**Hand-over note: visit to a solar-park maintenance contractor**

They mow between and under panel rows and want the operator away from the slope. They need a radio-controlled, battery-powered carrier for mowing decks. The decks exist already; we supply only the carrier, 300 a year.

**Site**
- The panels' lower edge is 600 mm above the ground. Gates are 1200 mm wide.
- Rough, wet grass: at least 90 mm free under the body. Protection IP52.
- Slopes up to 30 degrees, mown up, down and across. It turns on the spot between rows.
- Top speed 8 km/h.
- The store is 1650 mm deep. Two people and a hoist are there, and the deck is off.

**Deck**
- Up to 62 kg. Two upright cheeks, 8 mm thick, straddle 466 mm. Each has an open slot 18.5 mm wide and, 154 mm behind it, a 10.5 mm hole.
- A crank in the deck's middle, with a 10 mm pin, raises it. It must rise level by at least 60 mm, by radio.
- It takes 50 V power and a data line by plug.
- One person changes decks in the field with hand tools.

**Energy and mass**
- Their fleet's packs must fit: 221 x 197 x 195 mm, 12 kg, 50.2 V, 2.27 kWh.
- At least 4 kWh on board, with room to double it later.
- Ready to work without a deck: 225 kg at most.

**Safety**
- A stop on the machine as well as by radio. Either one, or a lost signal, must stop all drives and hold the machine on the slope.
- A dead machine must be free to be pushed.
- They log its position by satellite.

Our works does machining, sheet metal, welding and coating. Regular suppliers offer castings, mouldings, extrusions, forgings, printed parts, formed plastics, gears and electronics.

# The design

## What slope, deck and store ask for

With a design mass of 190 kg and a 62 kg deck, 252 kg climb the slope.

- **Climbing 30°:** 252 × 9.81 × sin 30° × 0.2285 m / 2 = 141 N m at each of two driven wheels.
- **Mowing across 30°:** the deck's centre lies 0.87 m ahead of the rear axle and swings the nose downhill with 62 × 9.81 × sin 30° × 0.87 = 265 N m.
- **Lifting:** 610 N through 60 mm, level.
- **Storing:** 1650 mm, though wheels, packs and deck need more than that in a row.

## Layout: a tub behind, a folding frame in front

Packs, drives and electrics lie in a steel tub between two 457 x 216 turf wheels. Two arms leave the tub through its front wall. A frame is hinged on them; it carries the deck and two 200 mm front wheels.

| Choice | Taken | Alternative | Why it loses |
|---|---|---|---|
| Front wheels | steered by motors | free castors | castors resist none of the 265 N m; the rear wheels would have to fight it by torque difference |
| Frame | folds up 85° | rigid | 1734 mm long, 84 too long for the store |
| Deck suspension | two pairs of parallel links | one hinge at the tub's front wall | 387 mm from hinge to deck centre: 60 mm of lift tilts the deck 9° |
| Packs at work | two, with bays for four | four | my piece-by-piece estimate of 202 kg becomes 226 |
| Rear drive | one motor per wheel | one motor and a differential | cannot turn the wheels against each other on the spot |

## Rear drives

Each wheel has a 2.5 kW motor of 8.2 N m and a 32:1 planetary reducer. The set is rated at 240 N m at the wheel, against 141 plus rolling resistance. At 93 rpm the tyre runs 8 km/h.

A spring-applied brake on the motor shaft holds 16 × 32 = 512 N m. Its latching hand lever, reached under the open hood, frees a dead machine.

The axle runs in two 32008 taper roller bearings. If all 252 kg stood on one rear wheel, 2472 N × 76 mm = 188 N m would bend the 40 mm seat with 30 MPa. The side pull across 30°, 1236 N × 228.5 mm, can add 45; C45 endures about 125 under a pressed ring. The spline has 33 teeth, 30 mm long. At the 450 N m peak its flanks see 450,000 / (16.5 × 33 × 30 × 1.9) = 14 MPa with all teeth bearing. The reducer has two screws of its own, so the axle unit comes off alone.

## Steered front wheels

The wheels have no trail, so side forces hardly turn them. A 1.25 N m motor and a 50:1 strain wave set stand above each fork in a sealed housing. The set is rated at 25 N m; I estimate 9 N m to turn a loaded wheel on the spot. Motor, drive and encoder stay on the frame side, so no cable crosses the swivel and the wheels can turn endlessly. Once they are driven too, leads will cross it, and the steering must be kept within one turn.

## The fold, and what its pins carry

Each rail ends in a fork round a 40 x 40 x 5 arm, with a 12 mm greased pivot and a 10 mm lock pin 152 mm behind it. The machine's weight tries to fold this joint. The deck alone puts 610 × (396/1268) × 692 / (2 × 152) = 434 N on each pin. With the machine's own weight I estimate 620 N; the pin is rated at 43 kN.

At 85° the same pins lock the frame. The tub then leans about 9° forward, onto the rails' tails, and the machine is about 1490 mm long.

## Raising and changing the deck

The links are 98 mm long and hang 44° below level, which gives 98 × sin 44° = 68 mm of lift. A pin in one of four holes sets the lowest position, and the links stay free to rise over bumps.

A 6 kN screw actuator in the tub works the deck's crank through a push rod. For 40 mm of rod travel the mean force is 610 × 68 / 40 = 1.04 kN. A bush in the front wall takes the rod's side force.

The deck's slots hook onto two 18 mm studs, and a ball lock pin holds each cheek. One shoulder screw joins the crank. A hand bail, swung up, raises both latch rails for coupling.

## Pieces and processes at 300 a year

| Pieces | Material | Process | What it asks of the shape |
|---|---|---|---|
| Tub, bulkhead, forks | S235, 2–8 mm | laser, brake, weld, powder | straight bends, open corners |
| Rails | S355, 4 mm | laser, brake; pivots drilled in line after welding | two halves, as one U is too deep for the brake |
| Arms | S355 tube | saw, drill in a jig | sleeves where bolts clamp |
| Links | S235, 25 mm | laser, ream | bronze bushes |
| Latch rails, bail | S235 | laser, brake, zinc | no paint to wear off |
| Axles, stems, motor shafts | C45 | turn, grind | the thickest step between the ends |
| Bearing carriers, caps, shields | 6061-T6 | turn | round, with bolt circles |
| Motor housings | 6063-T6 | ribbed extrusion, bored | constant section |
| Hood | ABS, 4 mm sheet | vacuum-form, rout | draft; 2.4 mm wall as formed |
| Board box and cover | PA12 | powder printing | no tool needed |

Wheels, frameless motors, reducers, brakes, bearings, actuator, controllers, contactor, aerials and lock pins are bought.

## Power, signals and the stop loop

The packs feed a fuse box, a contactor and two traction controllers; a converter makes 24 V. The stop button on the hood's tail and the receiver's two safety relays lie in series. They feed the coils of brakes, contactor and stop relays directly, so no processor has to act. I estimate 50 ms until the brakes fall in.

The steering leads run inside arms and rails. Slack on a shelf in each rail gives the 60 mm that folding takes, and a coupling parts the lead when the frame comes off. The satellite aerial lies in a shallow dish in the hood's top.

## Assembly and service

1. Weld and coat the tub, frame, forks and bail.
2. Build the motors on the bench and screw them into the tub's sides; add axle units and hubs.
3. Fit the electrics tray, actuator, bulkhead and arms.
4. Pin the frame on; hang links and latch rails.
5. Push the steering drives up into their housings; add caps, forks and front wheels, then the bail.
6. Plug in the harness, close the board's box, then fit packs, hood and rear wheels.

## Check against the brief

The model doesn't have the changes that are still due below: its front wheels have no drives or brakes and steer endlessly, and its fold has no gas springs.

- **Under 600 mm panels:** met, 501 mm at the lamp.
- **1200 mm gate:** met, 1040 mm over the tyres.
- **1650 mm store:** met, about 1490 mm folded.
- **90 mm under the body:** met, 107 mm under the lowest screw heads; only the forks and their wheel bolts, beside the front wheels, hang lower, down to 78 mm.
- **225 kg:** open. It is 190 kg by design and 202 kg by my estimate, but the front wheels' drives and brakes and the fold's gas springs come on top; whether they keep within the 23 kg left must be worked out, and the machine weighed.
- **4 kWh, room to double:** met for 4.54 kWh and for the room, with two free bays. The fleet's packs fit: the cradles are 223 x 199 mm inside. The fuse box and the board have sockets for four packs, as with two the free bays would be of no use; doubling takes two packs, their leads and a second clamp. By my estimate it brings the mass to 226 kg, with the front wheels' drives and brakes and the fold's gas springs still to be added; whether the machine may then weigh more than 225 kg is a question to the buyer.
- **62 kg deck, 60 mm level lift:** the links allow it, 68 mm, and 61 mm with the height pin in its highest setting; the rod travel it takes hangs on the crank's throw, which the buyer must tell us.
- **Deck's cheeks, crank pin, power and data:** met in nominal size, 466 mm over the latch bars and a 10 mm pin. That leaves the cheeks no play, so their tolerance is a question to the buyer, as is whether the decks' plugs suit the two sockets.
- **Deck change by one person with hand tools:** to be tested; it takes two lock pins, one shoulder screw and the plugs.
- **8 km/h:** met, 93 rpm × 60 × π × 0.457 m = 8.0 km/h.
- **30° slope:** drives (240 N m) and brakes (450, the reducer's peak) meet the 141 N m per wheel; grip misses it. Pointing downhill with a deck, I estimate that the tyres slide at 23° with a grip of 0.7, and hold 30° only with a grip of 1. Before release the front wheels must be driven and braked too, with a hand release on each brake, as 30° on all four asks for a grip of only tan 30° = 0.58 to hold, and more to stop. That takes leads across the swivels and part of the 23 kg left up to 225 kg, and the grip on wet grass has to be measured: under 0.58 even four braked wheels slide, and the tyres must change. The front tyres have blocks 6 mm deep, as smooth ones would have no edges to bite into wet grass.
- **Tipping across 30°:** met; the centre of gravity would have to lie 412 / tan 30° = 714 mm up, and the machine is 501 mm high.
- **Holding a line across the slope, turning on the spot, stop by button, radio and signal loss, pushing when dead, position log, IP52:** to be tested.

Trade-offs I accept, except the first, which must change, and the last, which stays open:

- The fold has no prop or assist spring. Take the deck off, swing the bail up and hold the frame by its lifting eyes before drawing the pins. If someone forgets the hoist, the frame can fall on them, so before release the fold must get a lockable gas spring between each arm and its rail, which holds it at any angle. Its locking force, both ways, and its room beside the links have to be worked out.
- The sleeves under the M12 arm bolts yield at 29 kN, so those bolts are tightened to 20 kN only.
- With the actuator fully out, at full force and with the push rod 25° up, the rod would see 6000 × tan 25° × 174 / 1534 = 317 MPa in bending. Lifting from 44° uses the first 40 mm, where the same case gives 117 MPa; the lower height settings reach further out. So the board stops the actuator at the current that it draws for 3 kN, measured on the bench: that halves the 317 MPa to 159 and leaves 2.9 times the mean lifting force. These sums take the rod as solid; a screw actuator's is hollow, so they must be redone with the supplier's wall thickness.
- The front frame can't tilt sideways against the tub, so on rough ground one wheel can lift and lose its grip. Whether the other three then hold 30° must be worked out with the front brakes; if not, the frame needs a pivot along its length.

design.py (build123d, millimetres) builds the pieces and their assembly, and ends with product, the parts list, where each made piece names the folder of its shop programs. Its other words: bodies: what moves as one, the first standing still; joins: how the copies of a body hold; joints: a tree, each at 0 in the pose drawn; stops: copies that meet at the end of a range; loops: pins that close a linkage; couples: gears, screws, belts and cables; rolls: how it runs on the floor; cables: drawn only; order: each copy with the way it comes from, and how far; show: about six seconds of the product at work; along: threaded on before the wire is fixed; carries: the load of its use; yearly: how many are made in a year; spec: the ratings, loads, sizes and flows of such a product; drives: what moves each axis; tools: tool points with their payload. Part 1 of 4:

FILE: design.py
"""Radio-controlled, battery-powered mower carrier with two driven rear wheels and two steered front wheels.

It stands bare, ready to take a deck. The decks are attachments: each hooks onto the studs of the latch rails and is pinned behind them, plugs into the
two sockets of the bulkhead, and brings its blades, its steps of cutting height and the crank that the push rod works to raise it.
The bail is a hand lever that folds away: swung up, it raises both latch rails, to couple a deck or to move the height pins.
Every screw that has no lock nut is set with thread lock, and the spigots of the drive motors with sealant; knobs and wheel bolts go in dry.
x runs forward from the rear axle, y to the left, z up from the floor.
"""
import contextlib
import functools
import math

from build123d import *


# ---------------------------------------------------------------- main sizes

TYRE_D, TYRE_W, TRACK = 457, 216, 824
AXLE_Z = TYRE_D / 2
STEER_X, STEER_Y = 1268, 414
CASTOR_D, CASTOR_W = 200, 72
RAIL_Y = 208  # middle of each arm and rail
LIFT_Z = 284

PITCH = {3: 0.5, 4: 0.7, 5: 0.8, 6: 1, 8: 1.25, 10: 1.5, 12: 1.75, 16: 2}
CLEAR = {3: 3.4, 4: 4.5, 5: 5.5, 6: 6.6, 8: 9, 10: 11, 12: 13}
CLINCH_HOLE = 8.75  # for a self-clinching nut M6
FINE = 1.5  # pitch of the shaft nuts and panel nuts
BREAK = 0.5  # lead-in on every turned edge
TIGHT, SLIP = 0.02, 0.04  # on the diameter: the interference or play of a fine seat, and the play of a pilot or a glued seat
UP = (Align.CENTER, Align.CENTER, Align.MIN)
DOWN = (Align.CENTER, Align.CENTER, Align.MAX)


# ---------------------------------------------------------------- features that many pieces share

def at_angle(r, angle, centre=(0, 0)):
    return (centre[0] + r * math.cos(math.radians(angle)), centre[1] + r * math.sin(math.radians(angle)))


def circle_of(pcd, count, start=0):
    return [at_angle(pcd / 2, start + 360 * k / count) for k in range(count)]


def corners_of(length, width):
    return [(sx * length / 2, sy * width / 2) for sx in (-1, 1) for sy in (-1, 1)]


def steps(start, *runs):
    """One side of a turned piece, from start along its axis: each run is a diameter and where it ends, then 0 if its edges stay sharp."""
    points = []
    for d, end, *sharp in runs:
        points += [(d / 2, start, *sharp), (d / 2, end, *sharp)]
        start = end
    return points


def turning(outside, inside=None):
    """Half section of a turned piece: up its outside and down its bore or axis."""
    return outside + (inside or [(0, outside[0][1]), (0, outside[-1][1])])[::-1]


def half_section(points):
    """The face of (radius, z) points. Square outside corners get the lead-in; a third number rounds that corner instead."""
    corners = [Vector(*p[:2]) for p in points]
    turn = sum(a.cross(b).Z for a, b in zip(corners, corners[1:] + corners[:1]))
    outline = []
    for k, (point, here) in enumerate(zip(points, corners)):
        before, after = corners[k - 1] - here, corners[(k + 1) % len(corners)] - here
        if len(point) == 2 and here.X and abs(before.dot(after)) < 1e-6 and after.cross(before).Z * turn > 0 and min(before.length, after.length) > 1.9 * BREAK:
            outline += [here + way.normalized() * BREAK for way in (before, after)]
        else:
            outline.append(here)
    face = Face(Wire.make_polygon(outline if turn > 0 else outline[::-1]))
    for r, z, radius in (p for p in points if len(p) == 3 and p[2]):
        face = face.fillet_2d(radius, [face.vertices().sort_by_distance((r, z))[0]])
    return face


def turn(points):
    revolve(Plane.XZ * half_section(points), Axis.Z)


def ring(outside, bore, length, start=0):
    return turning(steps(start, (outside, start + length)), steps(start, (bore, start + length)))


def drill(d, spots, plane=Plane.XY, depth=None):
    """Holes at spots of the plane: right through, or so deep below it."""
    with Locations(*[plane * Pos(*spot) for spot in spots]):
        Cylinder(d / 2, depth or 1000, align=DOWN if depth else Align.CENTER, mode=Mode.SUBTRACT)


def tap(d, spots, plane, depth):
    """Blind threads, with the tap drill's hole running on below them."""
    drill(d, spots, plane, depth)
    drill(d - PITCH[d], spots, plane, depth + 2.5 * PITCH[d])


def face_at(z, up=1):
    return Plane((0, 0, z), (1, 0, 0), (0, 0, up))


def outline(points, radius=0):
    """A flat shape through its corners, all rounded alike."""
    face = Face(Wire.make_polygon(points))
    face = face if face.normal_at().Z > 0 else Face(Wire.make_polygon(points[::-1]))
    return face.fillet_2d(radius, face.vertices()) if radius else face


def bend(wall, a, b, angle, t, radius=None):
    """Bends the sheet that lies on the plane wall at its edge from a to b (the metal is on the right). Gives the plane of the next wall: x along the edge, y away from it."""
    along, radius = Vector(b) - Vector(a), radius or t
    edge = Plane(wall.from_local_coords(a), wall.from_local_coords(along) - wall.origin, wall.z_dir)
    hinge = Axis(edge.origin + edge.z_dir * (t + radius if angle > 0 else -radius), edge.x_dir * math.copysign(1, angle))
    cut = Face(Wire.make_polygon([edge.from_local_coords(p) for p in ((0, 0, 0), (along.length, 0, 0), (along.length, 0, t), (0, 0, t))]))
    revolve(cut, hinge, abs(angle))
    swing = Axis((0, 0, 0), hinge.direction)
    return Plane(hinge.position + (edge.origin - hinge.position).rotate(swing, abs(angle)), edge.x_dir, edge.z_dir.rotate(swing, abs(angle)))


def flange(wall, a, b, angle, t, length, radius=None):
    """A bend, and a square wall of that flat length beyond it."""
    beyond, width = bend(wall, a, b, angle, t, radius), math.dist(a, b)
    extrude(beyond * outline([(0, 0), (width, 0), (width, length), (0, length)]), t)
    return beyond


def keyseat(d, width, depth, start, end):
    """DIN 6885 seat in the +x side of a shaft."""
    with BuildSketch(Plane.YZ.offset(d / 2 - depth), mode=Mode.PRIVATE) as slot:
        with Locations((0, (start + end) / 2)):
            SlotOverall(abs(end - start), width, 90)
    extrude(slot.sketch, depth + 1, mode=Mode.SUBTRACT)


def keyway(d, width, depth):
    Box(d / 2 + depth, width, 600, align=(Align.MIN, Align.CENTER, Align.CENTER), mode=Mode.SUBTRACT)


def hexagon(across, height, z=0):
    """A hexagon with its corners turned off."""
    with BuildPart(mode=Mode.PRIVATE) as prism:
        with BuildSketch(Plane.XY.offset(z)):
            RegularPolygon(across / 2, 6, major_radius=False)
        extrude(amount=height)
        r, edge = across * 0.58, across * 0.06
        revolve(Plane.XZ * outline([(0, z), (across / 2 - 0.2, z), (r, z + edge), (r, z + height - edge), (across / 2 - 0.2, z + height), (0, z + height)]), Axis.Z, mode=Mode.INTERSECT)
    add(prism.part)


def hex_socket(across, top, depth):
    extrude(Plane.XY.offset(top) * Face(Wire.make_polygon(circle_of(across * 1.155, 6))), -depth, mode=Mode.SUBTRACT)


def turned(points):
    with BuildPart() as piece:
        turn(points)
    return piece.part


# ---------------------------------------------------------------- tub

TUB_HALF, SIDE_T, PAN_T = 270, 4, 3
TUB_IN = TUB_HALF - SIDE_T
FLOOR_Z, TAIL_X, TAIL_TOP = 110, -340, 378  # the tail below the hood
FLOOR_TOP = FLOOR_Z + PAN_T
SLOPE_X, SLOPE, SLOPE_L = 302, 30, 195
BULK_X, BULK_T, BULK_TOP, BULK_R = 485, 4, 350, 5
BULK_IN = BULK_X - BULK_T
SHELF_L, SKID_L = 32, 184
WINDOW_W, WINDOW_Z = 43, (234, 329)
POST, POST_Z = 25, (232, 341)
POST_X = BULK_IN - POST / 2
SIDE_SCREW_Z, FRONT_SCREW = (245, 279), (258, 332)
HOOD_PIVOT = (POST_X, 317)
SKID_SCREWS = [(s, y) for s in (38, 168) for y in (-250, -90, 90, 250)]  # up the slope, and across
SIDE_TOP = [(BULK_IN, 344), (150, 344), (110, 352), (-190, 352), (-230, 374), (TAIL_X, 374)]
DRIVE_PILOT, DRIVE_PCD = 100, 124
REDUCER_SCREWS, SCREW_POCKET = circle_of(DRIVE_PCD, 2, 90), 11  # they hold the motor and reducer while the axle is off
FLOOR_DRAINS = [(x, y) for x in (-290, 270) for y in (-30, 30)]
WALL_X, WALL_T, WALL_TOP, WALL_NOTCH = 306, 4, 318, (116, 200)  # cross wall, and the width and foot of its notch
CHEEK_T, SLEEVE_L, CHEEK_PLAY, ARM_BOLT_X = 8, 41, 1.5, (365, 435)  # bushes that slide in the inner cheek clamp each arm to the outer one
OUTER_CHEEK, INNER_CHEEK = RAIL_Y + SLEEVE_L / 2, RAIL_Y - SLEEVE_L / 2 - CHEEK_PLAY  # the faces of the pocket
TIE_T, TIE_X, TIE_HOLE_X = 4, 452, 322  # the plate that ties each pair of cheeks to the tub's side
SPINE_T, SPINE_TOP, SPINE_TAIL, LIFT_PIN_X = 6, 180, 143, 205  # it carries the lift's push from the tail to the cross wall
PACK, BAY_X, BAY_Y = (221, 197, 195), 190.5, 160
CRADLE_T, CRADLE_LIP, CRADLE_PLAY = 2, 26, 1
PACK_Z = FLOOR_TOP + CRADLE_T
PAD, PAD_Y, PAD_SQUEEZE = (25, 25, 10), 95, 1.5
CLAMP_POST_D, CLAMP_POST_TOP, CLAMP = 20, PACK_Z + PACK[2] + PAD[2] - PAD_SQUEEZE, (40, 240, 4)
CLAMP_X = (-BAY_X, 120)  # the front post takes the clamp that comes with a third and fourth pack
TRAY_W, TRAY_T, TRAY_R, TRAY_Z, TRAY_RIM, TRAY_SCREW = 150, 5, 7, 310, 28, (50, 338)
TRAY_TOP = TRAY_Z + TRAY_T
CHARGE_Z, CAM_SLOT = 172, (64, 10, 336)  # in the tail
FAN, FAN_T, FAN_BORE, FAN_Z, FILTER_T = 92, 25, 88, 260, 10  # it blows between the packs onto brakes and motors, and out by the arms' windows
FAN_HOLES = corners_of(82.5, 82.5)
STAY_Y, BRACKET_Y, STAY_FOOT_X, STAY_HEAD_X = 37, 42, 155, 222
BRACKET_W, BRACKET_T, BRACKET_FOOT, BRACKET_LEG, BRACKET_PIN, BRACKET_HOLES = 44, 3, 32, 32, 27, ((-11, -23), (11, -23))
FLANGE_D, FLANGE_PCD, FLANGE_PILOT = 84, 68, 50
SIGNAL_SOCKET, DECK_SOCKET = (158, 284), (-100, 246)  # y and z on the bulkhead
LIGHT, LIGHT_X, LIGHT_Y, LIGHT_SCREWS = (28, 172, 26), 464, 93, (-60, 60)
BOARD, BOARD_T, BOARD_HOLES, BOARD_Y, STANDOFF = (140, 100), 1.6, [(x, y) for x in (-65, 0, 65) for y in (-45, 45)], -49, 10
# Units inside the tub: length, width and height, where the middle lies, and the pitch of their four screws
CONTROLLER, CONTROLLER_Y, CONTROLLER_HOLES = (140, 104, 46), 196, (128, 90)
FUSE_BOX, FUSE_BOX_AT, FUSE_BOX_HOLES = (94, 84, 40), (-32, 54), (84, 56)
CONTACTOR, CONTACTOR_AT, CONTACTOR_HOLES = (96, 56, 58), (42, 54), (84, 42)
CONVERTER, CONVERTER_AT, CONVERTER_HOLES = (100, 96, 40), (110, 240), (88, 82)
RECEIVER, RECEIVER_AT, RECEIVER_HOLES = (100, 80, 34), (-110, 240), (88, 66)
FOOT_T, TERMINAL_H, LEAD_Y = 5, 8, 117
# The leads, and the holes that their grommets sit in; those in tray, ties and rails pass the plugs, and their grommets are slit
MOTOR_LEAD, MOTOR_HOLE, TRAY_HOLE, STEER_LEAD, LEAD_HOLE = 13, 18, 26, 4.5, 16
GROMMET_SQUEEZE = 0.18
BOARD_PORTS = {"supply": (62, -27), "tail": (62, -8), "right steering": (62, 7), "left steering": (62, 20), "lamp": (62, 33), "lift": (45, 42), "left light": (26, 42), "right light": (13, 42),
               "left brake": (-13, 41), "right brake": (-25, 41), "coil": (-38, 42), "fuse box": (-53, 41), "left pack": (-62, 28), "right pack": (-62, 13), "left drive": (-62, -3), "right drive": (-62, -20),
               "deck": (-51, -41), "receiver": (-35, -41), "stop": (-16, -42), "right front pack": (18, -41), "left front pack": (34, -41)}
SPARE_PORTS = ("right front pack", "left front pack")  # for a third and fourth pack; the foam stays whole over them until it is slit for their leads
BOARD_LEADS = dict.fromkeys(BOARD_PORTS, 4) | {"supply": 7, "lift": 6, "stop": 6, "receiver": 6, "deck": 5, "left steering": STEER_LEAD, "right steering": STEER_LEAD}
# The board lies in an open box. Its cover goes on after the plugs are in: the leads slip sideways into notches, and a slit foam sheet closes round them
COVER, COVER_T, COVER_POST, FOAM_T, FOAM_SQUEEZE = (BOARD[0] + 5, BOARD[1] + 5), 2, 25, 4, 1.2
BOARD_Z = COVER_T + STANDOFF
COVER_Z = BOARD_Z + BOARD_T + COVER_POST


def slope_z(x, lift=0):
    """Height of the nose's underside, or of a face so far inside it."""
    return FLOOR_Z + (x - SLOPE_X) * math.tan(math.radians(SLOPE)) + lift / math.cos(math.radians(SLOPE))


def moved_by(spots, centre):
    return [(centre[0] + x, centre[1] + y) for x, y in spots]


SLOPE_PLANE = Plane((SLOPE_X, 0, FLOOR_Z), (math.cos(math.radians(SLOPE)), 0, math.sin(math.radians(SLOPE))), (-math.sin(math.radians(SLOPE)), 0, math.cos(math.radians(SLOPE))))
TAIL_PLANE = Plane((TAIL_X, 0, 0), (0, -1, 0), (-1, 0, 0))
BULK_PLANE = Plane.YZ.offset(BULK_X)


def make_tub_pan():
    lead = 2 * PAN_T * math.tan(math.radians(SLOPE / 2))
    rear, front, floor = TAIL_X + 2 * PAN_T, SLOPE_X - lead, Plane.XY.offset(FLOOR_Z)
    with BuildPart() as pan:
        extrude(floor * outline([(rear, -TUB_IN), (front, -TUB_IN), (front, TUB_IN), (rear, TUB_IN)]), PAN_T)
        flange(floor, (rear, -TUB_IN), (rear, TUB_IN), 90, PAN_T, TAIL_TOP - FLOOR_Z - 2 * PAN_T)
        flange(floor, (front, TUB_IN), (front, -TUB_IN), SLOPE, PAN_T, SLOPE_L - lead)
        drill(CLINCH_HOLE, SKID_SCREWS, SLOPE_PLANE.offset(PAN_T), PAN_T)
        drill(CLEAR[6], moved_by(BRACKET_HOLES, (STAY_FOOT_X, BRACKET_Y)), floor.offset(PAN_T), PAN_T)
        drill(10, FLOOR_DRAINS, floor.offset(PAN_T), PAN_T)
        drill(FAN_BORE, [(0, FAN_Z)], TAIL_PLANE, PAN_T)
        drill(CLEAR[4], moved_by(FAN_HOLES, (0, FAN_Z)), TAIL_PLANE, PAN_T)
        drill(32.5, [(0, CHARGE_Z)], TAIL_PLANE, PAN_T)
        with BuildSketch(TAIL_PLANE):
            with Locations((0, CAM_SLOT[2] - 1)):
                RectangleRounded(*CAM_SLOT[:2], 2)
        extrude(amount=-PAN_T, mode=Mode.SUBTRACT)
    return pan.part


def make_tub_side():
    with BuildPart() as side:
        extrude(outline([(TAIL_X, FLOOR_Z), (SLOPE_X, FLOOR_Z), (BULK_IN, slope_z(BULK_IN)), *SIDE_TOP], 6), SIDE_T)
        drill(DRIVE_PILOT + 0.4, [(0, AXLE_Z)])
        drill(CLEAR[8], moved_by(circle_of(DRIVE_PCD, 6), (0, AXLE_Z)) + [(POST_X, z) for z in SIDE_SCREW_Z] + [HOOD_PIVOT])
        drill(CLEAR[6], [(s * TRAY_SCREW[0], TRAY_SCREW[1]) for s in (-1, 1)] + moved_by(REDUCER_SCREWS, (0, AXLE_Z)))
    return side.part


def make_cross_wall():
    foot, (notch, notch_z) = slope_z(WALL_X + WALL_T, PAN_T), WALL_NOTCH
    half = [(TUB_IN, foot), (TUB_IN, WALL_TOP), (notch / 2, WALL_TOP), (notch / 2, notch_z)]
    with BuildPart() as wall:
        extrude(outline(half + [(-y, z) for y, z in half[::-1]], 4), WALL_T)
        drill(4, moved_by(corners_of(*CONVERTER_HOLES), CONVERTER_AT) + moved_by(corners_of(*RECEIVER_HOLES), RECEIVER_AT))
    return wall.part


def cheek(hole):
    rear, front = WALL_X + WALL_T, POST_X - 4
    with BuildPart() as plate:
        extrude(outline([(rear, slope_z(rear, PAN_T)), (front, slope_z(front, PAN_T)), (front, WALL_TOP), (rear, WALL_TOP)], 4), CHEEK_T)
        drill(hole, [(x, FOLD[1]) for x in ARM_BOLT_X])
    return plate.part


def make_arm_cheek():
    return cheek(CLEAR[12])


def make_inner_cheek():
    return cheek(ARM_SLEEVE[0] + 0.4)


def make_cheek_tie():
    inner = INNER_CHEEK - CHEEK_T
    with BuildPart() as tie:
        extrude(outline([(WALL_X, inner), (TIE_X, inner), (TIE_X, TUB_IN), (WALL_X, TUB_IN)], 4), TIE_T)
        drill(LEAD_HOLE, [(TIE_HOLE_X, RAIL_Y)])
    return tie.part


def make_spine():
    nose, tail, neck, relief = LIFT_PIN_X + 11, TAIL_X + PAN_T, WALL_NOTCH[1] - 5, 8
    foot = [(tail, FLOOR_TOP + relief), (tail + relief, FLOOR_TOP), (WALL_X - relief, FLOOR_TOP), (WALL_X, FLOOR_TOP + relief)]
    tower = [(WALL_X, neck), (nose, neck), (nose, LIFT_Z + 14), (nose - 40, LIFT_Z + 14), (CLAMP_X[1] + CLAMP_POST_D, SPINE_TOP)]
    with BuildPart() as spine:
        extrude(outline([*foot, *tower, (CLAMP_X[0] - CLAMP_POST_D, SPINE_TOP), (tail + 80, SPINE_TAIL), (tail, SPINE_TAIL)], 5), SPINE_T)
        drill(10.2, [(LIFT_PIN_X, LIFT_Z)])
    return spine.part


def make_pack_cradle():
    x, y = (size / 2 + CRADLE_PLAY - CRADLE_T for size in PACK[:2])
    cut = 16  # the corners are open, so that water runs off
    corners = [(-x, -y + cut), (-x, y - cut), (-x + cut, y), (x - cut, y), (x, y - cut), (x, -y + cut), (x - cut, -y), (-x + cut, -y)]
    with BuildPart() as cradle:
        extrude(outline(corners), CRADLE_T)
        for a, b in zip(corners[::2], corners[1::2]):
            flange(Plane.XY, a, b, 90, CRADLE_T, CRADLE_LIP)
    return cradle.part


def make_clamp_post():
    with BuildPart() as post:
        Cylinder(CLAMP_POST_D / 2, CLAMP_POST_TOP - SPINE_TOP, align=UP)
        tap(8, [(0, 0)], face_at(CLAMP_POST_TOP - SPINE_TOP), 22)
    return post.part


def make_pack_clamp():
    width, length, t = CLAMP
    x = width / 2 - t
    with BuildPart() as clamp:
        Box(2 * x, length, t, align=UP)
        for s in (-1, 1):
            flange(Plane.XY, (s * x, s * length / 2), (s * x, -s * length / 2), 90, t, 14)
        drill(CLEAR[8], [(0, 0)])
    return clamp.part


def make_corner_post():
    with BuildPart() as post:
        with Locations((0, 0, POST_Z[0])):
            Box(POST, POST, POST_Z[1] - POST_Z[0], align=UP)
        drill(8, [(0, z) for z in (*SIDE_SCREW_Z, HOOD_PIVOT[1])], Plane.XZ)
        drill(8, [(FRONT_SCREW[0] - TUB_IN + POST / 2, FRONT_SCREW[1])], Plane.YZ)
    return post.part


BULK_BACK = Plane((BULK_X, 0, 0), (0, -1, 0), (-1, 0, 0))


def make_bulkhead():
    top, foot = BULK_TOP - BULK_T - BULK_R, slope_z(BULK_IN) + BULK_R * math.tan(math.radians(45 - SLOPE / 2))
    with BuildPart() as bulkhead:
        extrude(BULK_BACK * outline([(-TUB_HALF, foot), (TUB_HALF, foot), (TUB_HALF, top), (-TUB_HALF, top)]), BULK_T)
        flange(BULK_BACK, (-TUB_HALF, top), (TUB_HALF, top), 90, BULK_T, SHELF_L, BULK_R)
        flange(BULK_BACK, (TUB_HALF, foot), (-TUB_HALF, foot), 90 - SLOPE, BULK_T, SKID_L, BULK_R)
        with BuildSketch(BULK_PLANE):
            with Locations(*[(s * RAIL_Y, sum(WINDOW_Z) / 2) for s in (-1, 1)]):
                RectangleRounded(WINDOW_W, WINDOW_Z[1] - WINDOW_Z[0], 2)
        extrude(amount=-BULK_T, mode=Mode.SUBTRACT)
        drill(FLANGE_PILOT + 0.4, [(0, LIFT_Z)], BULK_PLANE, BULK_T)
        drill(CLEAR[5], moved_by(circle_of(FLANGE_PCD, 6), (0, LIFT_Z)), BULK_PLANE, BULK_T)
        drill(CLEAR[8], [(s * FRONT_SCREW[0], FRONT_SCREW[1]) for s in (-1, 1)], BULK_PLANE, BULK_T)
        drill(16.5, [SIGNAL_SOCKET], BULK_PLANE, BULK_T)
        drill(32.5, [DECK_SOCKET], BULK_PLANE, BULK_T)
        drill(CLEAR[6], SKID_SCREWS, SLOPE_PLANE, BULK_T)
        drill(CLEAR[4], [(LIGHT_X - 6, s * LIGHT_Y + y) for s in (-1, 1) for y in LIGHT_SCREWS], face_at(BULK_TOP), BULK_T)
    return bulkhead.part


def make_electrics_tray():
    x, y = TRAY_W / 2, TUB_IN - TRAY_T - TRAY_R
    with BuildPart() as tray:
        Box(2 * x, 2 * y, TRAY_T, align=UP)
        for s in (-1, 1):
            flange(Plane.XY, (-s * x, s * y), (s * x, s * y), 90, TRAY_T, TRAY_RIM, TRAY_R)
            drill(CLINCH_HOLE, [(k * TRAY_SCREW[0], TRAY_SCREW[1] - TRAY_Z) for k in (-1, 1)], Plane((0, s * TUB_IN, 0), (-s, 0, 0), (0, s, 0)), TRAY_T)
            drill(4, moved_by(corners_of(*CONTROLLER_HOLES), (0, s * CONTROLLER_Y)))
        drill(4, moved_by(corners_of(*FUSE_BOX_HOLES[::-1]), FUSE_BOX_AT) + moved_by(corners_of(*CONTACTOR_HOLES[::-1]), CONTACTOR_AT))
        drill(TRAY_HOLE, [(0, LEAD_Y), (0, -LEAD_Y)])  # for the motors' leads
        drill(3, moved_by(BOARD_HOLES, (0, BOARD_Y)))
    return tray.part


def make_stay_bracket():
    """The leg's inner face lies on y = 0, the foot under it on the -y side."""
    x, y = BRACKET_W / 2, -BRACKET_T
    with BuildPart() as bracket:
        extrude(outline([(-x, y), (x, y), (x, y - BRACKET_FOOT), (-x, y - BRACKET_FOOT)]), BRACKET_T)
        flange(Plane.XY, (-x, y), (x, y), 90, BRACKET_T, BRACKET_LEG)
        drill(CLINCH_HOLE, BRACKET_HOLES)
        drill(6.2, [(0, BRACKET_PIN)], Plane.XZ)
    return bracket.part


def make_main_board():
    with BuildPart() as board:
        Box(*BOARD, BOARD_T, align=UP)
        drill(3.2, BOARD_HOLES)
    return board.part


def make_board_box():
    with BuildPart() as box:
        with BuildSketch():
            RectangleRounded(*COVER, COVER_T)
        extrude(amount=COVER_Z - FOAM_T + FOAM_SQUEEZE)
        with Locations((0, 0, COVER_T)):
            Box(COVER[0] - 2 * COVER_T, COVER[1] - 2 * COVER_T, COVER_Z, align=UP, mode=Mode.SUBTRACT)
        drill(CLEAR[3], BOARD_HOLES)
    return box.part


def lead_ways(widths, closed=()):
    """A notch from each lead to the nearest edge of the cover, but none at closed ports."""
    with BuildSketch(mode=Mode.PRIVATE) as ways:
        for name, (x, y) in BOARD_PORTS.items():
            if name in closed:
                continue
            way = (0 if x > 0 else 180) if COVER[0] / 2 - abs(x) < COVER[1] / 2 - abs(y) else math.copysign(90, y)
            seat, throat = widths(BOARD_LEADS[name])
            with Locations((x, y)):
                Circle(seat / 2)
                Rectangle(20, throat, way, align=(Align.MIN, Align.CENTER))
    return ways.sketch


def make_board_cover():
    with BuildPart() as cover:
        with BuildSketch():
            RectangleRounded(*COVER, COVER_T)
            add(lead_ways(lambda d: (d + 1, d + 1)), mode=Mode.SUBTRACT)
        extrude(amount=COVER_T)
        drill(CLEAR[3], BOARD_HOLES)
    return cover.part


def make_lead_seal():
    with BuildPart() as seal:
        with BuildSketch():
            RectangleRounded(*COVER, COVER_T)
            add(lead_ways(lambda d: (0.75 * d, 0.6), SPARE_PORTS), mode=Mode.SUBTRACT)
        extrude(amount=FOAM_T)
        drill(7, BOARD_HOLES)
    return seal.part


# ---------------------------------------------------------------- hood

HOOD_T, HOOD_CREST = 2.4, 0.25  # wall as formed, and how much thicker it stays on the creases
HOOD_SHEET = 4
HOOD_STEP = 18  # between the sections of the loft
HOOD_CREASE = 9  # how far each lengthwise crease is rounded to both sides
HOOD_FOOT = 200  # the formed skin runs down to here before it is trimmed
HOOD_NOSE = 495
HOOD_DRAFT = 0.055
HOOD_REACH = 320
POD_Z, LAMP_Z, PUCK_Z, LOCK_Z = 497, 478, 452, 390  # the level places along the middle
# Middle of the wall, one row a station: x, how far the station is rounded, the ridge's z, then (y, z) of
# pod edge, valley foot, shoulder inside, shoulder edge, shoulder foot, ledge edge, ledge foot, cheek, arch root, arch lip
HOOD_ROWS = [
    (-356, 11, LOCK_Z, (110, LOCK_Z), (145, 390), (170, 390), (207, 389), (222, 389), (244, 388), (254, 387), (262, 386), (270, 384), (281, 380)),
    (-296, 8, LOCK_Z, (110, LOCK_Z), (140, 392), (165, 422), (206, 421), (219, 406), (242, 403), (251, 399), (259, 396), (268, 393), (283, 390)),
    (-258, 8, PUCK_Z, (110, PUCK_Z), (140, 451), (162, 449), (204, 441), (216, 426), (241, 420), (249, 411), (256, 405), (265, 400), (283, 394)),
    (-215, 20, PUCK_Z, (110, PUCK_Z), (139, 453), (160, 467), (202, 460), (212, 441), (243, 435), (251, 421), (256, 413), (263, 406), (283, 398)),
    (-166, 8, PUCK_Z, (110, PUCK_Z), (138, 454), (158, 481), (200, 473), (209, 447), (245, 441), (252, 428), (256, 420), (262, 412), (283, 402)),
    (-153, 7, LAMP_Z, (110, LAMP_Z), (138, 479), (157, 484), (199, 476), (208, 439), (233, 432), (240, 424), (246, 418), (255, 413), (283, 403)),
    (-50, 12, LAMP_Z, (110, LAMP_Z), (135, 482), (152, 490), (197, 478), (206, 438), (233, 431), (239, 424), (245, 420), (253, 417), (283, 406)),
    (-18, 12, POD_Z, (126, POD_Z), (138, 494), (150, 490), (196, 477), (205, 438), (234, 431), (240, 423), (246, 419), (254, 416), (283, 405)),
    (60, 38, POD_Z, (116, POD_Z), (125, 491), (135, 485), (193, 471), (202, 436), (236, 429), (244, 420), (251, 414), (258, 407), (283, 394)),
    (135, 32, POD_Z, (99, POD_Z), (105, 488), (112, 479), (189, 463), (198, 433), (238, 426), (250, 412), (259, 403), (265, 379), (283, 364)),
    (200, 28, POD_Z, (84, POD_Z), (89, 485), (96, 473), (185, 456), (194, 429), (238, 422), (252, 405), (266, 397), (275, 334), (286, 314)),
    (255, 9, POD_Z, (69, POD_Z), (74, 481), (92, 466), (182, 451), (191, 425), (238, 417), (251, 397), (269, 389), (281, 264), (293, 240)),
    (268, 9, 452, (60, 449), (76, 448), (100, 463), (181, 450), (190, 424), (238, 416), (250, 395), (270, 387), (282, 246), (294, 226)),
    (350, 38, 433, (60, 431), (84, 432), (98, 452), (176, 442), (185, 418), (236, 408), (244, 380), (273, 376), (282, 240), (296, 222)),
    (453, 11, 416, (55, 413), (90, 415), (99, 428), (168, 430), (177, 405), (228, 397), (234, 361), (276, 359), (283, 240), (296, 222)),
    (478, 11, 399, (55, 397), (92, 398), (104, 402), (165, 404), (178, 400), (204, 395), (210, 357), (277, 356), (283, 240), (296, 222)),
    (508, 6, 373, (55, 373), (92, 373), (106, 374), (164, 375), (178, 375), (196, 375), (203, 355), (278, 354), (284, 240), (296, 222)),
]
HOOD_TRIM = [(-380, 358), (-200, 358), (-130, 336), (100, 336), (165, 274), (288, 274), (478, 294), (HOOD_NOSE, 304)]  # the skirt's edge
DISC_X, LAMP_X, PUCK_X, LOCK_X = 84, -104, -212, -318
DISH_D, DISH_DEPTH, DISH_SLOPE = 174, 2, 3  # the satellite aerial lies in it: its floor, its depth, and the width of its edge
STOP_AT, KEY_AT = (LOCK_X, -70), (LOCK_X, 70)  # on the hood's tail, struck from above
FITTING_HOLE, SWITCH_HOLE, HOOD_PIVOT_HOLE = 20.5, 22.3, 16.5


def rounded_run(spans, reaches, step=0):
    """The steps round each corner along a run of rounded corners: the corners' weights in that place and in its direction, and whether it is a crease."""
    out, left = [({0: 1}, {0: -1, 1: 1}, False)], 0
    for k, reach in enumerate([*reaches, 0], 1):
        f = min(reach / spans[k - 1], 0.42)
        count = int((1 - f - left) * spans[k - 1] / step + 0.3) if step and 1 < k < len(spans) else 1
        out += [({k - 1: 1 - t, k: t}, {k - 1: -1, k: 1}, False) for t in (left + (1 - f - left) * (i + 1) / count for i in range(count))]
        f = f if count else 1 - left  # two roundings that run into each other
        if reach:
            left = min(reach / spans[k], 0.42)
            for t in (1 / 3, 2 / 3, 1) if reach < 12 else (1 / 2, 1):
                back, on = (1 - t) * f, t * left
                out.append(({k - 1: (1 - t) * back, k: 1 - (1 - t) * back - t * on, k + 1: t * on}, {k - 1: -back, k: back - on, k + 1: on}, reach < 12 and t < 1))
    return out


def blend(weights, points):
    return sum((points[k] * w for k, w in weights.items()), Vector())


@functools.cache
def hood_skin():
    """The whole sheet as it comes off the tool: lofted through sections that lie half a wall to each side of the rows."""
    half = [[Vector(x, 0, ridge), *(Vector(x, y, z) for y, z in rest), Vector(x, rest[-1][0] + HOOD_DRAFT * (rest[-1][1] - HOOD_FOOT), HOOD_FOOT)] for x, _, ridge, *rest in HOOD_ROWS]
    tail, nose = ([Vector(p.X, p.Y / 10, HOOD_FOOT + (p.Z - HOOD_FOOT) / 10) for p in row] for row in (half[0], half[-1]))
    for row, top, lean in ((tail, half[0][0].Z, -HOOD_DRAFT), (half[0], half[0][0].Z, -HOOD_DRAFT), (half[-1], half[-1][0].Z, HOOD_DRAFT), (nose, half[-1][0].Z, HOOD_DRAFT)):
        row[:] = [p + Vector(lean * (top - p.Z), 0, 0) for p in row]
    cage = [[Vector(p.X, -p.Y, p.Z) for p in row[:0:-1]] + row for row in (tail, *half, nose)]
    runs = [rounded_run([(b - a).length for a, b in zip(row, row[1:])], [HOOD_CREASE] * (len(row) - 2)) for row in cage]
    lines = [([blend(run[j][0], row) for run, row in zip(runs, cage)], [blend(run[j][1], row).normalized() for run, row in zip(runs, cage)]) for j in range(len(runs[0]))]
    ridge = [row[len(row) // 2] for row in cage]
    stations = rounded_run([(b - a).length for a, b in zip(ridge, ridge[1:])], [row[1] for row in HOOD_ROWS], HOOD_STEP)
    sections = []
    for k, (weights, way, across_crease) in enumerate(stations):
        places = [(blend(weights, points), blend(way, points).cross(blend(weights, across)).normalized() * HOOD_T / 2) for points, across in lines]
        if k in (0, len(stations) - 1):  # both ends close flat, below the tool's base plate
            places = [(Vector(p.X, p.Y, HOOD_FOOT + 20), Vector(math.copysign(HOOD_T / 2, p.X), 0, 0)) for p, _ in places]
        more = [HOOD_CREST * (n.Z > 0.3 and (across_crease or crease and abs(p.Y) > 2 * HOOD_CREASE)) for (p, n), (*_, crease) in zip(places, runs[0])]
        sections.append(Wire.make_polygon([p + n + n.normalized() * t for (p, n), t in zip(places, more)] + [p - n for p, n in places[::-1]]))
    r, top = DISH_D / 2, POD_Z + HOOD_T / 2
    with BuildPart() as skin:
        add(Solid.make_loft(sections, ruled=True), clean=False)
        for drop, wider, mode in ((HOOD_T, HOOD_T / 3, Mode.ADD), (0, 0, Mode.SUBTRACT)):
            floor, edge = top - DISH_DEPTH - drop, r + wider + DISH_SLOPE * (1 + 1 / DISH_DEPTH)
            add(Solid.make_cone(r + wider, edge, DISH_DEPTH + 1, Plane((DISC_X, 0, floor))), mode=mode, clean=False)
    return skin.part.solid()


def make_hood():
    with BuildPart() as hood:
        add(hood_skin(), clean=False)
        with BuildPart(mode=Mode.PRIVATE) as kept:
            with BuildSketch(Plane.XZ):
                Polygon(*HOOD_TRIM, (HOOD_NOSE, POD_Z + 20), (HOOD_TRIM[0][0], POD_Z + 20), align=None)
            extrude(amount=HOOD_REACH, both=True)
            with BuildSketch(Plane.XY.offset(LOCK_Z - 10)):
                with Locations(*[(x, 0) for x in (DISC_X, LAMP_X, PUCK_X, LOCK_X)]):
                    Circle(FITTING_HOLE / 2)
                with Locations(STOP_AT, KEY_AT):
                    Circle(SWITCH_HOLE / 2)
            extrude(amount=POD_Z, mode=Mode.SUBTRACT)
            with BuildSketch(Plane.XZ):
                with Locations(HOOD_PIVOT):
                    Circle(HOOD_PIVOT_HOLE / 2)
            extrude(amount=HOOD_REACH, both=True, mode=Mode.SUBTRACT)
        add(kept.part, mode=Mode.INTERSECT, clean=False)
    return hood.part


PIVOT_DISC_D, PIVOT_NECK, PIVOT_DISC_T = 50, 13, 7
PIVOT_DISC = turning([*steps(0, (16, PIVOT_NECK)), (PIVOT_DISC_D / 2, PIVOT_NECK), (PIVOT_DISC_D / 2, PIVOT_NECK + PIVOT_DISC_T, 4)], steps(0, (8.5, PIVOT_NECK + 4), (20, PIVOT_NECK + PIVOT_DISC_T)))


def make_pivot_disc():
    return turned(PIVOT_DISC)


# ---------------------------------------------------------------- wheel drive: z runs outward from the tub's side

TAPER = (40, 68, 19)  # ISO 355 32008
SEAL = (50, 72, 8)  # DIN 3760
SHAFT_NUT = (40, 58, 9)  # the sizes of DIN 981 KM8; a spring ring in its back grips the thread
MOTOR_BEARING = (20, 47, 14)  # 6204
INBOARD_Z, OUTBOARD_Z = 34, 56  # the backs of the two outer rings
AXLE_FLANGE_D, AXLE_FLANGE_T, AXLE_NOSE_D = 148, 14, 92
SEAL_Z = OUTBOARD_Z + TAPER[2] + 1
HUB_Z, HUB_L, HUB_D, HUB_FLANGE, HUB_PILOT, HUB_BOSS = 87, 54, 174, (100, 112), 120, 70
WHEEL_PCD, WHEEL_BOLTS, CAP_SCREWS, CAP_Z = 150, 5, circle_of(96, 2, 152), (118, 162)
# The hub is drawn onto a taper of 1 in 10 by an M12 bolt, which lets it carry over 500 N m by friction; the key is a reserve
HUB_BORE, HUB_TAPER, HUB_DRAW, AXLE_WASHER, AXLE_PILOT = 40, 10, 1.5, (56, 8), 88
AXLE_TIP = HUB_Z + HUB_L - HUB_DRAW
AXLE_TIP_D = HUB_BORE - (AXLE_TIP - HUB_Z) / HUB_TAPER
# Involute spline into the reducer, with the full teeth of ISO 53, for the shop has no hob of 30 degrees: teeth, module, pressure angle, its end, and the neck where it runs out
AXLE_TEETH, AXLE_MODULE, AXLE_PRESSURE, AXLE_END, AXLE_NECK = 33, 1, 20, -42, (30, -12)
AXLE_END_D, AXLE_ROOT_D = (AXLE_TEETH + 2) * AXLE_MODULE, (AXLE_TEETH - 2.5) * AXLE_MODULE
HUB_KEY, MOTOR_KEY = (10, 8, 45, 6), (6, 6, 16, 3.5)  # DIN 6885 A: width, height, length, depth in the shaft
HUB_KEY_Z, SUN_KEY_Z, BRAKE_KEY_Z = 113, -56, -204
MOTOR_D, TIE_PCD, RATIO = 146, 132, 32
REDUCER_Z, SUN_Z = -66, -45
SHIELD_T, SHIELD_SPIGOT, SHIELD_PILOT, MOTOR_PILOT, TIE_SINK = 14, 4, 3, 60, (11, 6.5)
MOTOR_SPRING = (46.6, 39.2, 0.6, 2.2)  # wave washer behind the sliding bearing: outside, bore, sheet, working height
CAN_L, CAN_ROOT, FINS = 92, 125, 32
STATOR, STATOR_AT = (115, 87, 50, 6.5), 12  # outside, bore, stack, end windings; from the housing's front
ROTOR = (85.8, 72, 54)
FRONT_Z = REDUCER_Z - SHIELD_T
REAR_Z, LEAD_Z = FRONT_Z - CAN_L, FRONT_Z + TUB_HALF - LEAD_Y
BRAKE, BRAKE_PCD, ENCODER, ENCODER_PCD = (128, 57.4), 112, (48, 12), 40
BRAKE_Z = REAR_Z - SHIELD_T
RELEASE, RELEASE_Z, RELEASE_SWING = (130, 16, 3), 38, 10  # the brake's hand lever: its reach, its strap, where it is hinged, and its swing
ROTOR_Z = FRONT_Z - STATOR_AT + 2
NUT_Z = INBOARD_Z - TAPER[2]

AXLE_HOUSING = turning(steps(-SIDE_T - 4, (AXLE_PILOT - SLIP, 0), (AXLE_FLANGE_D, AXLE_FLANGE_T), (AXLE_NOSE_D, SEAL_Z + SEAL[2])),
                       steps(-SIDE_T - 4, (76, NUT_Z + 4), (TAPER[1] - TIGHT, INBOARD_Z), (61, OUTBOARD_Z), (TAPER[1] - TIGHT, SEAL_Z), (SEAL[1], SEAL_Z + SEAL[2])))
AXLE_THREAD = (SHAFT_NUT[0], FINE, 3, NUT_Z + 1)
AXLE = turning([*steps(AXLE_END, (AXLE_END_D, AXLE_NECK[1], 0), (AXLE_NECK[0], AXLE_THREAD[2], 0)), (20, AXLE_THREAD[2]), (20, NUT_Z + 1, 0), *steps(NUT_Z + 1, (37.6, NUT_Z + 4, 0)), (20 + TIGHT / 2, NUT_Z + 4, 0),
                (20 + TIGHT / 2, SEAL_Z - 1), *steps(SEAL_Z - 1, (SEAL[0], HUB_Z - HUB_DRAW)), ((HUB_BORE + HUB_DRAW / HUB_TAPER) / 2, HUB_Z - HUB_DRAW), (AXLE_TIP_D / 2 + BREAK / HUB_TAPER / 2, AXLE_TIP - BREAK),
                (AXLE_TIP_D / 2 - BREAK, AXLE_TIP)])
HUB = turning(steps(HUB_Z, (HUB_BOSS, HUB_FLANGE[0]), (HUB_D, HUB_FLANGE[1]), (HUB_PILOT - 0.2, CAP_Z[0]), (HUB_BOSS, HUB_Z + HUB_L)),
              [(HUB_BORE / 2 + BREAK, HUB_Z), ((HUB_BORE - BREAK / HUB_TAPER) / 2, HUB_Z + BREAK), *steps(AXLE_TIP, (AXLE_TIP_D, HUB_Z + HUB_L))])
HUB_KEYWAY = HUB_BORE / 2 - HUB_KEY[3] + HUB_KEY[1] + 0.3
CAP_LIP = (3, 2)  # round its face: width and height
HUB_CAP = [(HUB_BOSS / 2 + 0.1, CAP_Z[0]), (HUB_PILOT / 2 - 1, CAP_Z[0]), (HUB_PILOT / 2 - 1, CAP_Z[1] + CAP_LIP[1], 1.5), (HUB_PILOT / 2 - 1 - CAP_LIP[0], CAP_Z[1] + CAP_LIP[1]),
           (HUB_PILOT / 2 - 1 - CAP_LIP[0], CAP_Z[1]), (0, CAP_Z[1]), (0, CAP_Z[1] - 4), (HUB_BOSS / 2 + 0.1, CAP_Z[1] - 4)]
SHIELD = turning(steps(-SHIELD_PILOT, (MOTOR_PILOT - SLIP, 0), (MOTOR_D, SHIELD_T), (STATOR[0], SHIELD_T + SHIELD_SPIGOT)),
                 steps(-SHIELD_PILOT, (40, SHIELD_T + SHIELD_SPIGOT - MOTOR_BEARING[2]), (MOTOR_BEARING[1] + TIGHT, SHIELD_T + SHIELD_SPIGOT)))
CAN_BORE = steps(0, (STATOR[0] + SLIP, SHIELD_SPIGOT + 1), (STATOR[0] - 4, STATOR_AT), (STATOR[0] + SLIP, CAN_L))
MOTOR_SHAFT = turning(steps(BRAKE_Z - BRAKE[1] - ENCODER[1] + 3, (10 - SLIP, BRAKE_KEY_Z - 11), (19 - TIGHT, REAR_Z - 12), (20 + TIGHT / 2, REAR_Z + SHIELD_SPIGOT + MOTOR_SPRING[3]), (26, ROTOR_Z - ROTOR[2]),
                            (ROTOR[1] - SLIP, ROTOR_Z), (76, ROTOR_Z + 2), (26, FRONT_Z - SHIELD_SPIGOT), (20 + TIGHT / 2, REDUCER_Z - 2), (19 - TIGHT, SUN_Z - 1)))


def make_axle_housing():
    with BuildPart() as housing:
        turn(AXLE_HOUSING)
        drill(CLEAR[8], circle_of(DRIVE_PCD, 6))
        drill(SCREW_POCKET, REDUCER_SCREWS)  # their heads clock the flange
    return housing.part


def spline_outline(tip, root, play=0):
    """The teeth of the axle's spline between these diameters, each so much thicker."""
    pitch, pressure = AXLE_TEETH * AXLE_MODULE / 2, math.radians(AXLE_PRESSURE)
    involute = lambda r: math.tan(a := math.acos(min(1, pitch * math.cos(pressure) / r))) - a
    flank = [(r, math.degrees((math.pi * AXLE_MODULE / 2 + play) / 2 / pitch + involute(pitch) - involute(r))) for r in (root / 2, pitch - AXLE_MODULE / 2, pitch, pitch + AXLE_MODULE / 2, tip / 2)]
    return [at_angle(r, 360 * k / AXLE_TEETH + side * half) for k in range(AXLE_TEETH) for side in (-1, 1) for r, half in flank[::-side]]


def make_axle():
    width, _, length, depth = HUB_KEY
    with BuildPart() as axle:
        turn(AXLE)
        with BuildSketch(Plane.XY.offset(AXLE_END)):
            Circle(AXLE_END_D)
            add(outline(spline_outline(AXLE_END_D + 0.4, AXLE_ROOT_D)), mode=Mode.SUBTRACT)
        extrude(amount=AXLE_NECK[1] - AXLE_END, mode=Mode.SUBTRACT)
        keyseat(HUB_BORE, width, depth, HUB_KEY_Z - length / 2, HUB_KEY_Z + length / 2)
        tap(12, [(0, 0)], face_at(AXLE_TIP), 24)
    return axle.part


def make_hub():
    with BuildPart() as hub:
        turn(HUB)
        keyway(HUB_BORE, HUB_KEY[0], HUB_KEYWAY - HUB_BORE / 2)
        drill(12, circle_of(WHEEL_PCD, WHEEL_BOLTS))
        drill(8, CAP_SCREWS)
    return hub.part


def make_axle_washer():
    with BuildPart() as washer:
        Cylinder(AXLE_WASHER[0] / 2, AXLE_WASHER[1], align=UP)
        drill(CLEAR[12], [(0, 0)])
    return washer.part


def make_hub_cap():
    with BuildPart() as cap:
        turn(HUB_CAP)
        drill(CLEAR[8], CAP_SCREWS)
    return cap.part


def make_end_shield():
    with BuildPart() as shield:
        turn(SHIELD)
        drill(CLEAR[6], circle_of(TIE_PCD, 4, 45))
        drill(TIE_SINK[0], circle_of(TIE_PCD, 4, 45), face_at(0, -1), TIE_SINK[1])
        tap(6, circle_of(BRAKE_PCD, 3), face_at(0, -1), 9.5)
    return shield.part


def fin_outline():
    """The extruded section: ribs all round, less one at each tie screw and three where the leads leave."""
    points = []
    for k in range(FINS):
        angle = 360 * k / FINS
        if angle % 90 == 45 or abs(angle - 90) < 15:
            points += [at_angle(CAN_ROOT / 2, angle + side) for side in (-2.8, 2.8)]
        else:
            points += [at_angle(r / 2, angle + side) for r, side in ((CAN_ROOT, -2.8), (MOTOR_D, -1.4), (MOTOR_D, 1.4), (CAN_ROOT, 2.8))]
    return points


def make_motor_housing():
    with BuildPart() as housing:
        extrude(outline(fin_outline()), CAN_L)
        with BuildPart(mode=Mode.INTERSECT):
            turn(turning(steps(0, (MOTOR_D + 4, CAN_L, 0)), CAN_BORE))
        drill(MOTOR_HOLE, [(0, LEAD_Z)], Plane((0, CAN_ROOT / 2 + 1, 0), (-1, 0, 0), (0, 1, 0)), 12)
    return housing.part


def make_motor_shaft():
    with BuildPart() as shaft:
        turn(MOTOR_SHAFT)
        for z in (SUN_KEY_Z, BRAKE_KEY_Z):
            keyseat(19, MOTOR_KEY[0], MOTOR_KEY[3], z - MOTOR_KEY[2] / 2, z + MOTOR_KEY[2] / 2)
    return shaft.part


def make_stator(outside, bore, stack, ends, slots):
    with BuildPart() as stator:
        turn(turning([*steps(-ends, (outside - 6, 0), (outside, stack), (outside - 6, stack + ends))], steps(-ends, (bore + 3, 0), (bore, stack), (bore + 3, stack + ends))))
        for z in (-ends, stack + ends):
            with Locations((0, 0, z)):
                with PolarLocations((outside + bore) / 4, slots):
                    Box((outside - bore) / 2, 1.2, ends * 1.4, mode=Mode.SUBTRACT)  # between the coils
    return stator.part


def make_rotor(outside, bore, length, poles):
    with BuildPart() as rotor:
        turn(ring(outside, bore, length))
        with PolarLocations(outside / 2, poles):
            Box((outside - bore) / 2, 0.8, 3 * length, mode=Mode.SUBTRACT)  # between the magnets
    return rotor.part


def make_reducer_ring():
    with BuildPart() as housing:
        turn(turning(steps(REDUCER_Z, (MOTOR_D, -SIDE_T), (DRIVE_PILOT, -0.5)), steps(REDUCER_Z, (MOTOR_PILOT, REDUCER_Z + 4), (36, REDUCER_Z + 7.8), (108, -14.8), (61, -SIDE_T - 5), (AXLE_PILOT, -0.5))))
        drill(6, REDUCER_SCREWS, face_at(-SIDE_T), 15)
        drill(8, circle_of(DRIVE_PCD, 6), face_at(-SIDE_T), 18)
        drill(6, circle_of(TIE_PCD, 4, 45), face_at(REDUCER_Z, -1), 20)
    return housing.part

def make_reducer_carrier():
    with BuildPart() as carrier:
        turn(turning(steps(SUN_Z + 0.3, (56, -22), (104, -15), (60, -SIDE_T - 2)), steps(SUN_Z + 0.3, (AXLE_ROOT_D + 0.7, -SIDE_T - 4), (AXLE_END_D + 1, -SIDE_T - 2))))
        with Locations(*[(x, y, -22) for x, y in circle_of(81, 4, 45)]):
            Cylinder(13, 21, align=DOWN)  # planets of the second stage
        extrude(outline(spline_outline(AXLE_END_D + 0.5, AXLE_ROOT_D + 0.3, 0.06)), SUN_Z, mode=Mode.SUBTRACT)
    return carrier.part


def make_reducer_sun():
    with BuildPart() as sun:
        turn(ring(35, 19, SUN_Z - REDUCER_Z - 1, REDUCER_Z + 1))
        with Locations(*[(x, y, SUN_Z) for x, y in circle_of(70, 3, 60)]):
            Cylinder(18.5, 13, align=DOWN)  # planets of the first stage
        keyway(19, MOTOR_KEY[0], 2.8)
    return sun.part


def make_brake_body():
    with BuildPart() as brake:
        for start, length, bore in ((0, 9, MOTOR_PILOT), (18.4, 6.6, 48), (25.2, BRAKE[1] - 25.2, 36)):  # flange, armature, coil
            turn(ring(BRAKE[0], bore, length, start))
        with Locations(*circle_of(BRAKE_PCD, 3)):
            Cylinder(5, 30, align=UP)
        drill(6.4, circle_of(BRAKE_PCD, 3))
        turn(ring(48, 14, 10, BRAKE[1] - 10))  # the encoder's seat
        drill(3, circle_of(ENCODER_PCD, 2), face_at(BRAKE[1]), 8)
        for angle in (90, 270):
            drill(8.1, [(0, RELEASE_Z)], radial(angle, BRAKE[0] / 2 + 1), 6)
    return brake.part


def make_brake_lever():
    """A yoke half round the brake; pushed over, it holds the armature off the disc, so that the machine can be pushed."""
    reach, width, t = RELEASE
    r = BRAKE[0] / 2 + 3
    with BuildPart() as lever:
        turn(ring(2 * (r + t), 2 * r, width, -width / 2))
        split(bisect_by=Plane.YZ.offset(-width / 2))
        with Locations(((r + 1 + reach) / 2, 0, 0)):
            Cylinder(5, reach - r - 1, rotation=(0, 90, 0))
        with Locations((reach - 10, 0, 0)):
            Sphere(12)
        with Locations((0, r - 3, 0), (0, 3 - r, 0)):
            Cylinder(4, 9, rotation=(90, 0, 0))
    return lever.part


def make_brake_disc():
    with BuildPart() as disc:
        turn(turning(steps(8, (34, 9.2), (98, 18.2), (34, 28)), steps(8, (19, 28))))
        keyway(19, MOTOR_KEY[0], 2.8)
    return disc.part


def make_encoder_reader():
    with BuildPart() as reader:
        turn([(12, 0), (ENCODER[0] / 2, 0), (ENCODER[0] / 2, ENCODER[1]), (0, ENCODER[1]), (0, ENCODER[1] - 2), (12, ENCODER[1] - 2)])
        drill(CLEAR[3], circle_of(ENCODER_PCD, 2))
        drill(6, circle_of(ENCODER_PCD, 2), face_at(ENCODER[1]), 6)
    return reader.part


def make_encoder_ring():
    return turned(ring(22, 10, 7, 1))


# ---------------------------------------------------------------- wheels: z runs outward from the middle of the tyre

RIM_D, RIM_W, RIM_LIP, RIM_WELL, RIM_T = 254, 178, 282, 212, 2.5  # 7.00 x 10
DISC_Z, DISC_T = TUB_HALF + HUB_FLANGE[1] - TRACK / 2, 5
TREAD, PITCHES = 8, 42
BOLT_SEAT = 4  # depth of the wheel bolts' seats of 60 degrees
CARCASS = [(0, 0), (0.6, 22), (3, 50), (9, 76), (22, 96), (40, 104)]  # the tread's foot: drop from the crown, and how far out
CHEVRON = [(-12, -13), (0, -6), (12, -13), (12, 6), (0, 13), (-12, 6)]
LOZENGE = [(-14, 0), (-7, -13), (7, -13), (14, 0), (7, 13), (-7, 13)]
LUG = [(-9, -12), (14, -8), (14, 8), (-9, 12)]
VALVE_SEAT = Plane(Rot(0, 0, 22) * Plane((RIM_WELL / 2 + 4, 0, 54), (0, 1, 0), (-10, 0, 13)).location)
CASTOR_RIM_D, CASTOR_HUB = 128, 60
CASTOR_GROOVE, CASTOR_RIB, CASTOR_PITCHES = (6, 8), 12, 24  # the grooves' depth and width, the rib between their two rows, and how many a row has
WHEEL_BEARING = (12, 32, 10)  # 6201


def seat_radius(z):
    return CLEAR[12] / 2 + (z + BOLT_SEAT) * math.tan(math.radians(30))


def make_wheel_bolt():
    with BuildPart() as bolt:
        turn([*shank(12, 20)[:-1], (6, -BOLT_SEAT, 0), (seat_radius(-BOLT_SEAT), -BOLT_SEAT), (seat_radius(2), 2), (0, 2)])
        hexagon(17, 9, 2)
    return bolt.part


def make_rear_tyre():
    crown, bead, seat = TYRE_D / 2 - TREAD, RIM_W / 2, RIM_D / 2
    outside = [(crown - drop, z) for drop, z in CARCASS] + [(168, TYRE_W / 2, 20), (RIM_LIP / 2 + 6, bead + 7), (RIM_LIP / 2 + 0.5, bead), (seat, bead)]
    inside = [(seat, bead - 12), (seat + 18, bead - 9), (172, TYRE_W / 2 - 8), (crown - 16, 78), (crown - 8, 40)]
    half = [(*p[:2], p[2] if len(p) > 2 else 0) for p in outside[1:] + inside]
    with BuildPart() as tyre:
        turn([(r, -z, radius) for r, z, radius in half[::-1]] + half)
        blocks = []
        # Each row of blocks: its outline, how far out it lies, its drop, its lean, and its stagger
        for shape, z, drop, lean, stagger in ((CHEVRON, 0, 0.2, 0, 0), (CHEVRON, 29, 1.2, 5, 0.5), (LOZENGE, 60, 5.4, 13, 0), (LUG, 89, 17, 36, 0.5)):
            for side in (1, -1) if z else (1,):
                seat_of = Pos(crown - drop, 0, side * z) * Rot(0, -side * lean, 0) * Plane((0, 0, 0), (0, 0, side), (1, 0, 0)).location
                block = Solid.extrude(Pos(0, 0, -3) * outline([(x, y * (side if shape is CHEVRON else 1)) for x, y in shape]), (0, 0, TREAD + 3))
                blocks += [Rot(0, 0, 360 * (k + stagger) / PITCHES) * seat_of * block for k in range(PITCHES)]
        add(blocks, clean=False)
    return tyre.part


def make_rear_rim():
    bead, seat, well, lip = RIM_W / 2, RIM_D / 2, RIM_WELL / 2, RIM_LIP / 2
    outer = [(well, 48), (seat - 8, 58), (seat - 8, 68), (seat, 73), (seat, bead), (lip, bead), (lip, bead + 4)]
    inner = [(lip - 6, bead + 4), (seat - RIM_T, bead + RIM_T), (seat - RIM_T, 74), (seat - 8 - RIM_T, 69), (seat - 8 - RIM_T, 59), (well - RIM_T, 49)]
    disc = [(well - RIM_T, DISC_Z + DISC_T), (HUB_PILOT / 2, DISC_Z + DISC_T), (HUB_PILOT / 2, DISC_Z), (well - RIM_T, DISC_Z)]
    with BuildPart() as rim:
        turn([(r, z, 0) for r, z in outer + inner + disc + [(r, -z) for r, z in (outer + inner)[::-1]]])
        drill(CLEAR[12], circle_of(WHEEL_PCD, WHEEL_BOLTS))
        with Locations(*[(x, y, DISC_Z + DISC_T) for x, y in circle_of(WHEEL_PCD, WHEEL_BOLTS)]):
            Cone(CLEAR[12] / 2, seat_radius(0), BOLT_SEAT, align=DOWN, mode=Mode.SUBTRACT)
        drill(9, [(0, 0)], VALVE_SEAT.offset(3), 9)
    return rim.part


def make_tyre_valve():
    return turned(turning(steps(-7, (9, 9), (7, 17), (9, 28))))


def make_front_tyre():
    seat, half = CASTOR_RIM_D / 2 - 6, CASTOR_W / 2
    side = [(seat, half - 9, 0), (seat + 6.5, half - 9, 0), (seat + 16, half, 14), (CASTOR_D / 2, half - 1, 17)]
    depth, width = CASTOR_GROOVE
    with BuildPart() as tyre:
        turn([(r, -z, radius) for r, z, radius in side[::-1]] + side)
        for s in (-1, 1):
            with Locations(*[Rot(0, 0, 360 * (k + s / 4) / CASTOR_PITCHES) * Pos(CASTOR_D / 2, 0, s * (half + CASTOR_RIB) / 2) for k in range(CASTOR_PITCHES)]):
                Box(2 * depth, width, half, mode=Mode.SUBTRACT)
    return tyre.part


def make_front_rim():
    seat, lip, bead, hub = CASTOR_RIM_D / 2 - 6, CASTOR_RIM_D / 2, CASTOR_W / 2 - 9, CASTOR_HUB / 2
    bore = (WHEEL_BEARING[1] - TIGHT) / 2
    side = [(seat, bead), (lip, bead), (lip, bead + 4), (seat - 2, bead + 3), (seat - 4, 16), (seat - 12, 13), (seat - 16, 3), (24, 3), (20, 9), (20, hub), (bore, hub), (bore, hub - WHEEL_BEARING[2]), (14, hub - WHEEL_BEARING[2])]
    with BuildPart() as rim:
        turn([(r, z, 0) for r, z in side + [(r, -z) for r, z in side[::-1]]])
        with Locations(*circle_of(66, 4, 20)):
            Cylinder(5, 16)  # the bolts of the two halves
    return rim.part


# ---------------------------------------------------------------- steering unit: z from the floor

HOUSING_D, HOUSING_BORE, HOUSING_SEAT, HOUSING_Z = 127, 111, 112, (240, 366)
RIM_PCD, CAP_D, CAP_RIM_Z, CAP_TOP, COUNTERBORE = 119.5, 130, 384, 403, (8, 4.5)
CABLE_Z, CABLE_HOLE, VENT = 322, 24, (50, 254)  # the vent: how far round from the outrigger, and how high
CARRIER_Z, CARRIER_TOP, BODY_D, BODY_PCD, BODY_PILOT = 225, 300, 96, 86, 76
LOWER_Z, UPPER_Z = 255, 261  # the backs of the two outer rings
ROOF_Z, ROOF_T, STEM_PCD, STEM_TOP = 217, 5, 36, 292
# Strain wave cup set of size 20: circular spline, its bolt circle, the teeth's circle, the output's boss, bore and bolt circle
SPLINE, SPLINE_PCD, WAVE_D, CUP_BOSS, CUP_BORE, CUP_PCD, CUP_L, CUP_FOOT, WAVE_RATIO = (70, 7.5), 62, 50.8, 32, 16, 24, 21.3, 4.3, 50
SPLINE_Z = STEM_TOP + CUP_L
SPLINE_TOP = SPLINE_Z + SPLINE[1]
WAVE_TOP = SPLINE_TOP + 4.7
STEER_BEARING, STEER_SPRING = (12, 28, 8), (27.6, 23, 0.3, 1.4)  # 6001, and the wave washer behind the upper one
WAVE_KEY, WAVE_KEY_Z, END_WASHER = (3, 3, 8, 1.8), SPLINE_Z + 6.5, (11, 3.7, 0.8)  # DIN 6885 A; ISO 7093
STEER_STATOR, STEER_STATOR_Z, STEER_ROTOR = (70, 51, 18, 4.5), 342, (49.8, 40, 22)
WEB_Z, LID_Z, LID_T = 336.5, 368, 8
LID_TOP = LID_Z + LID_T
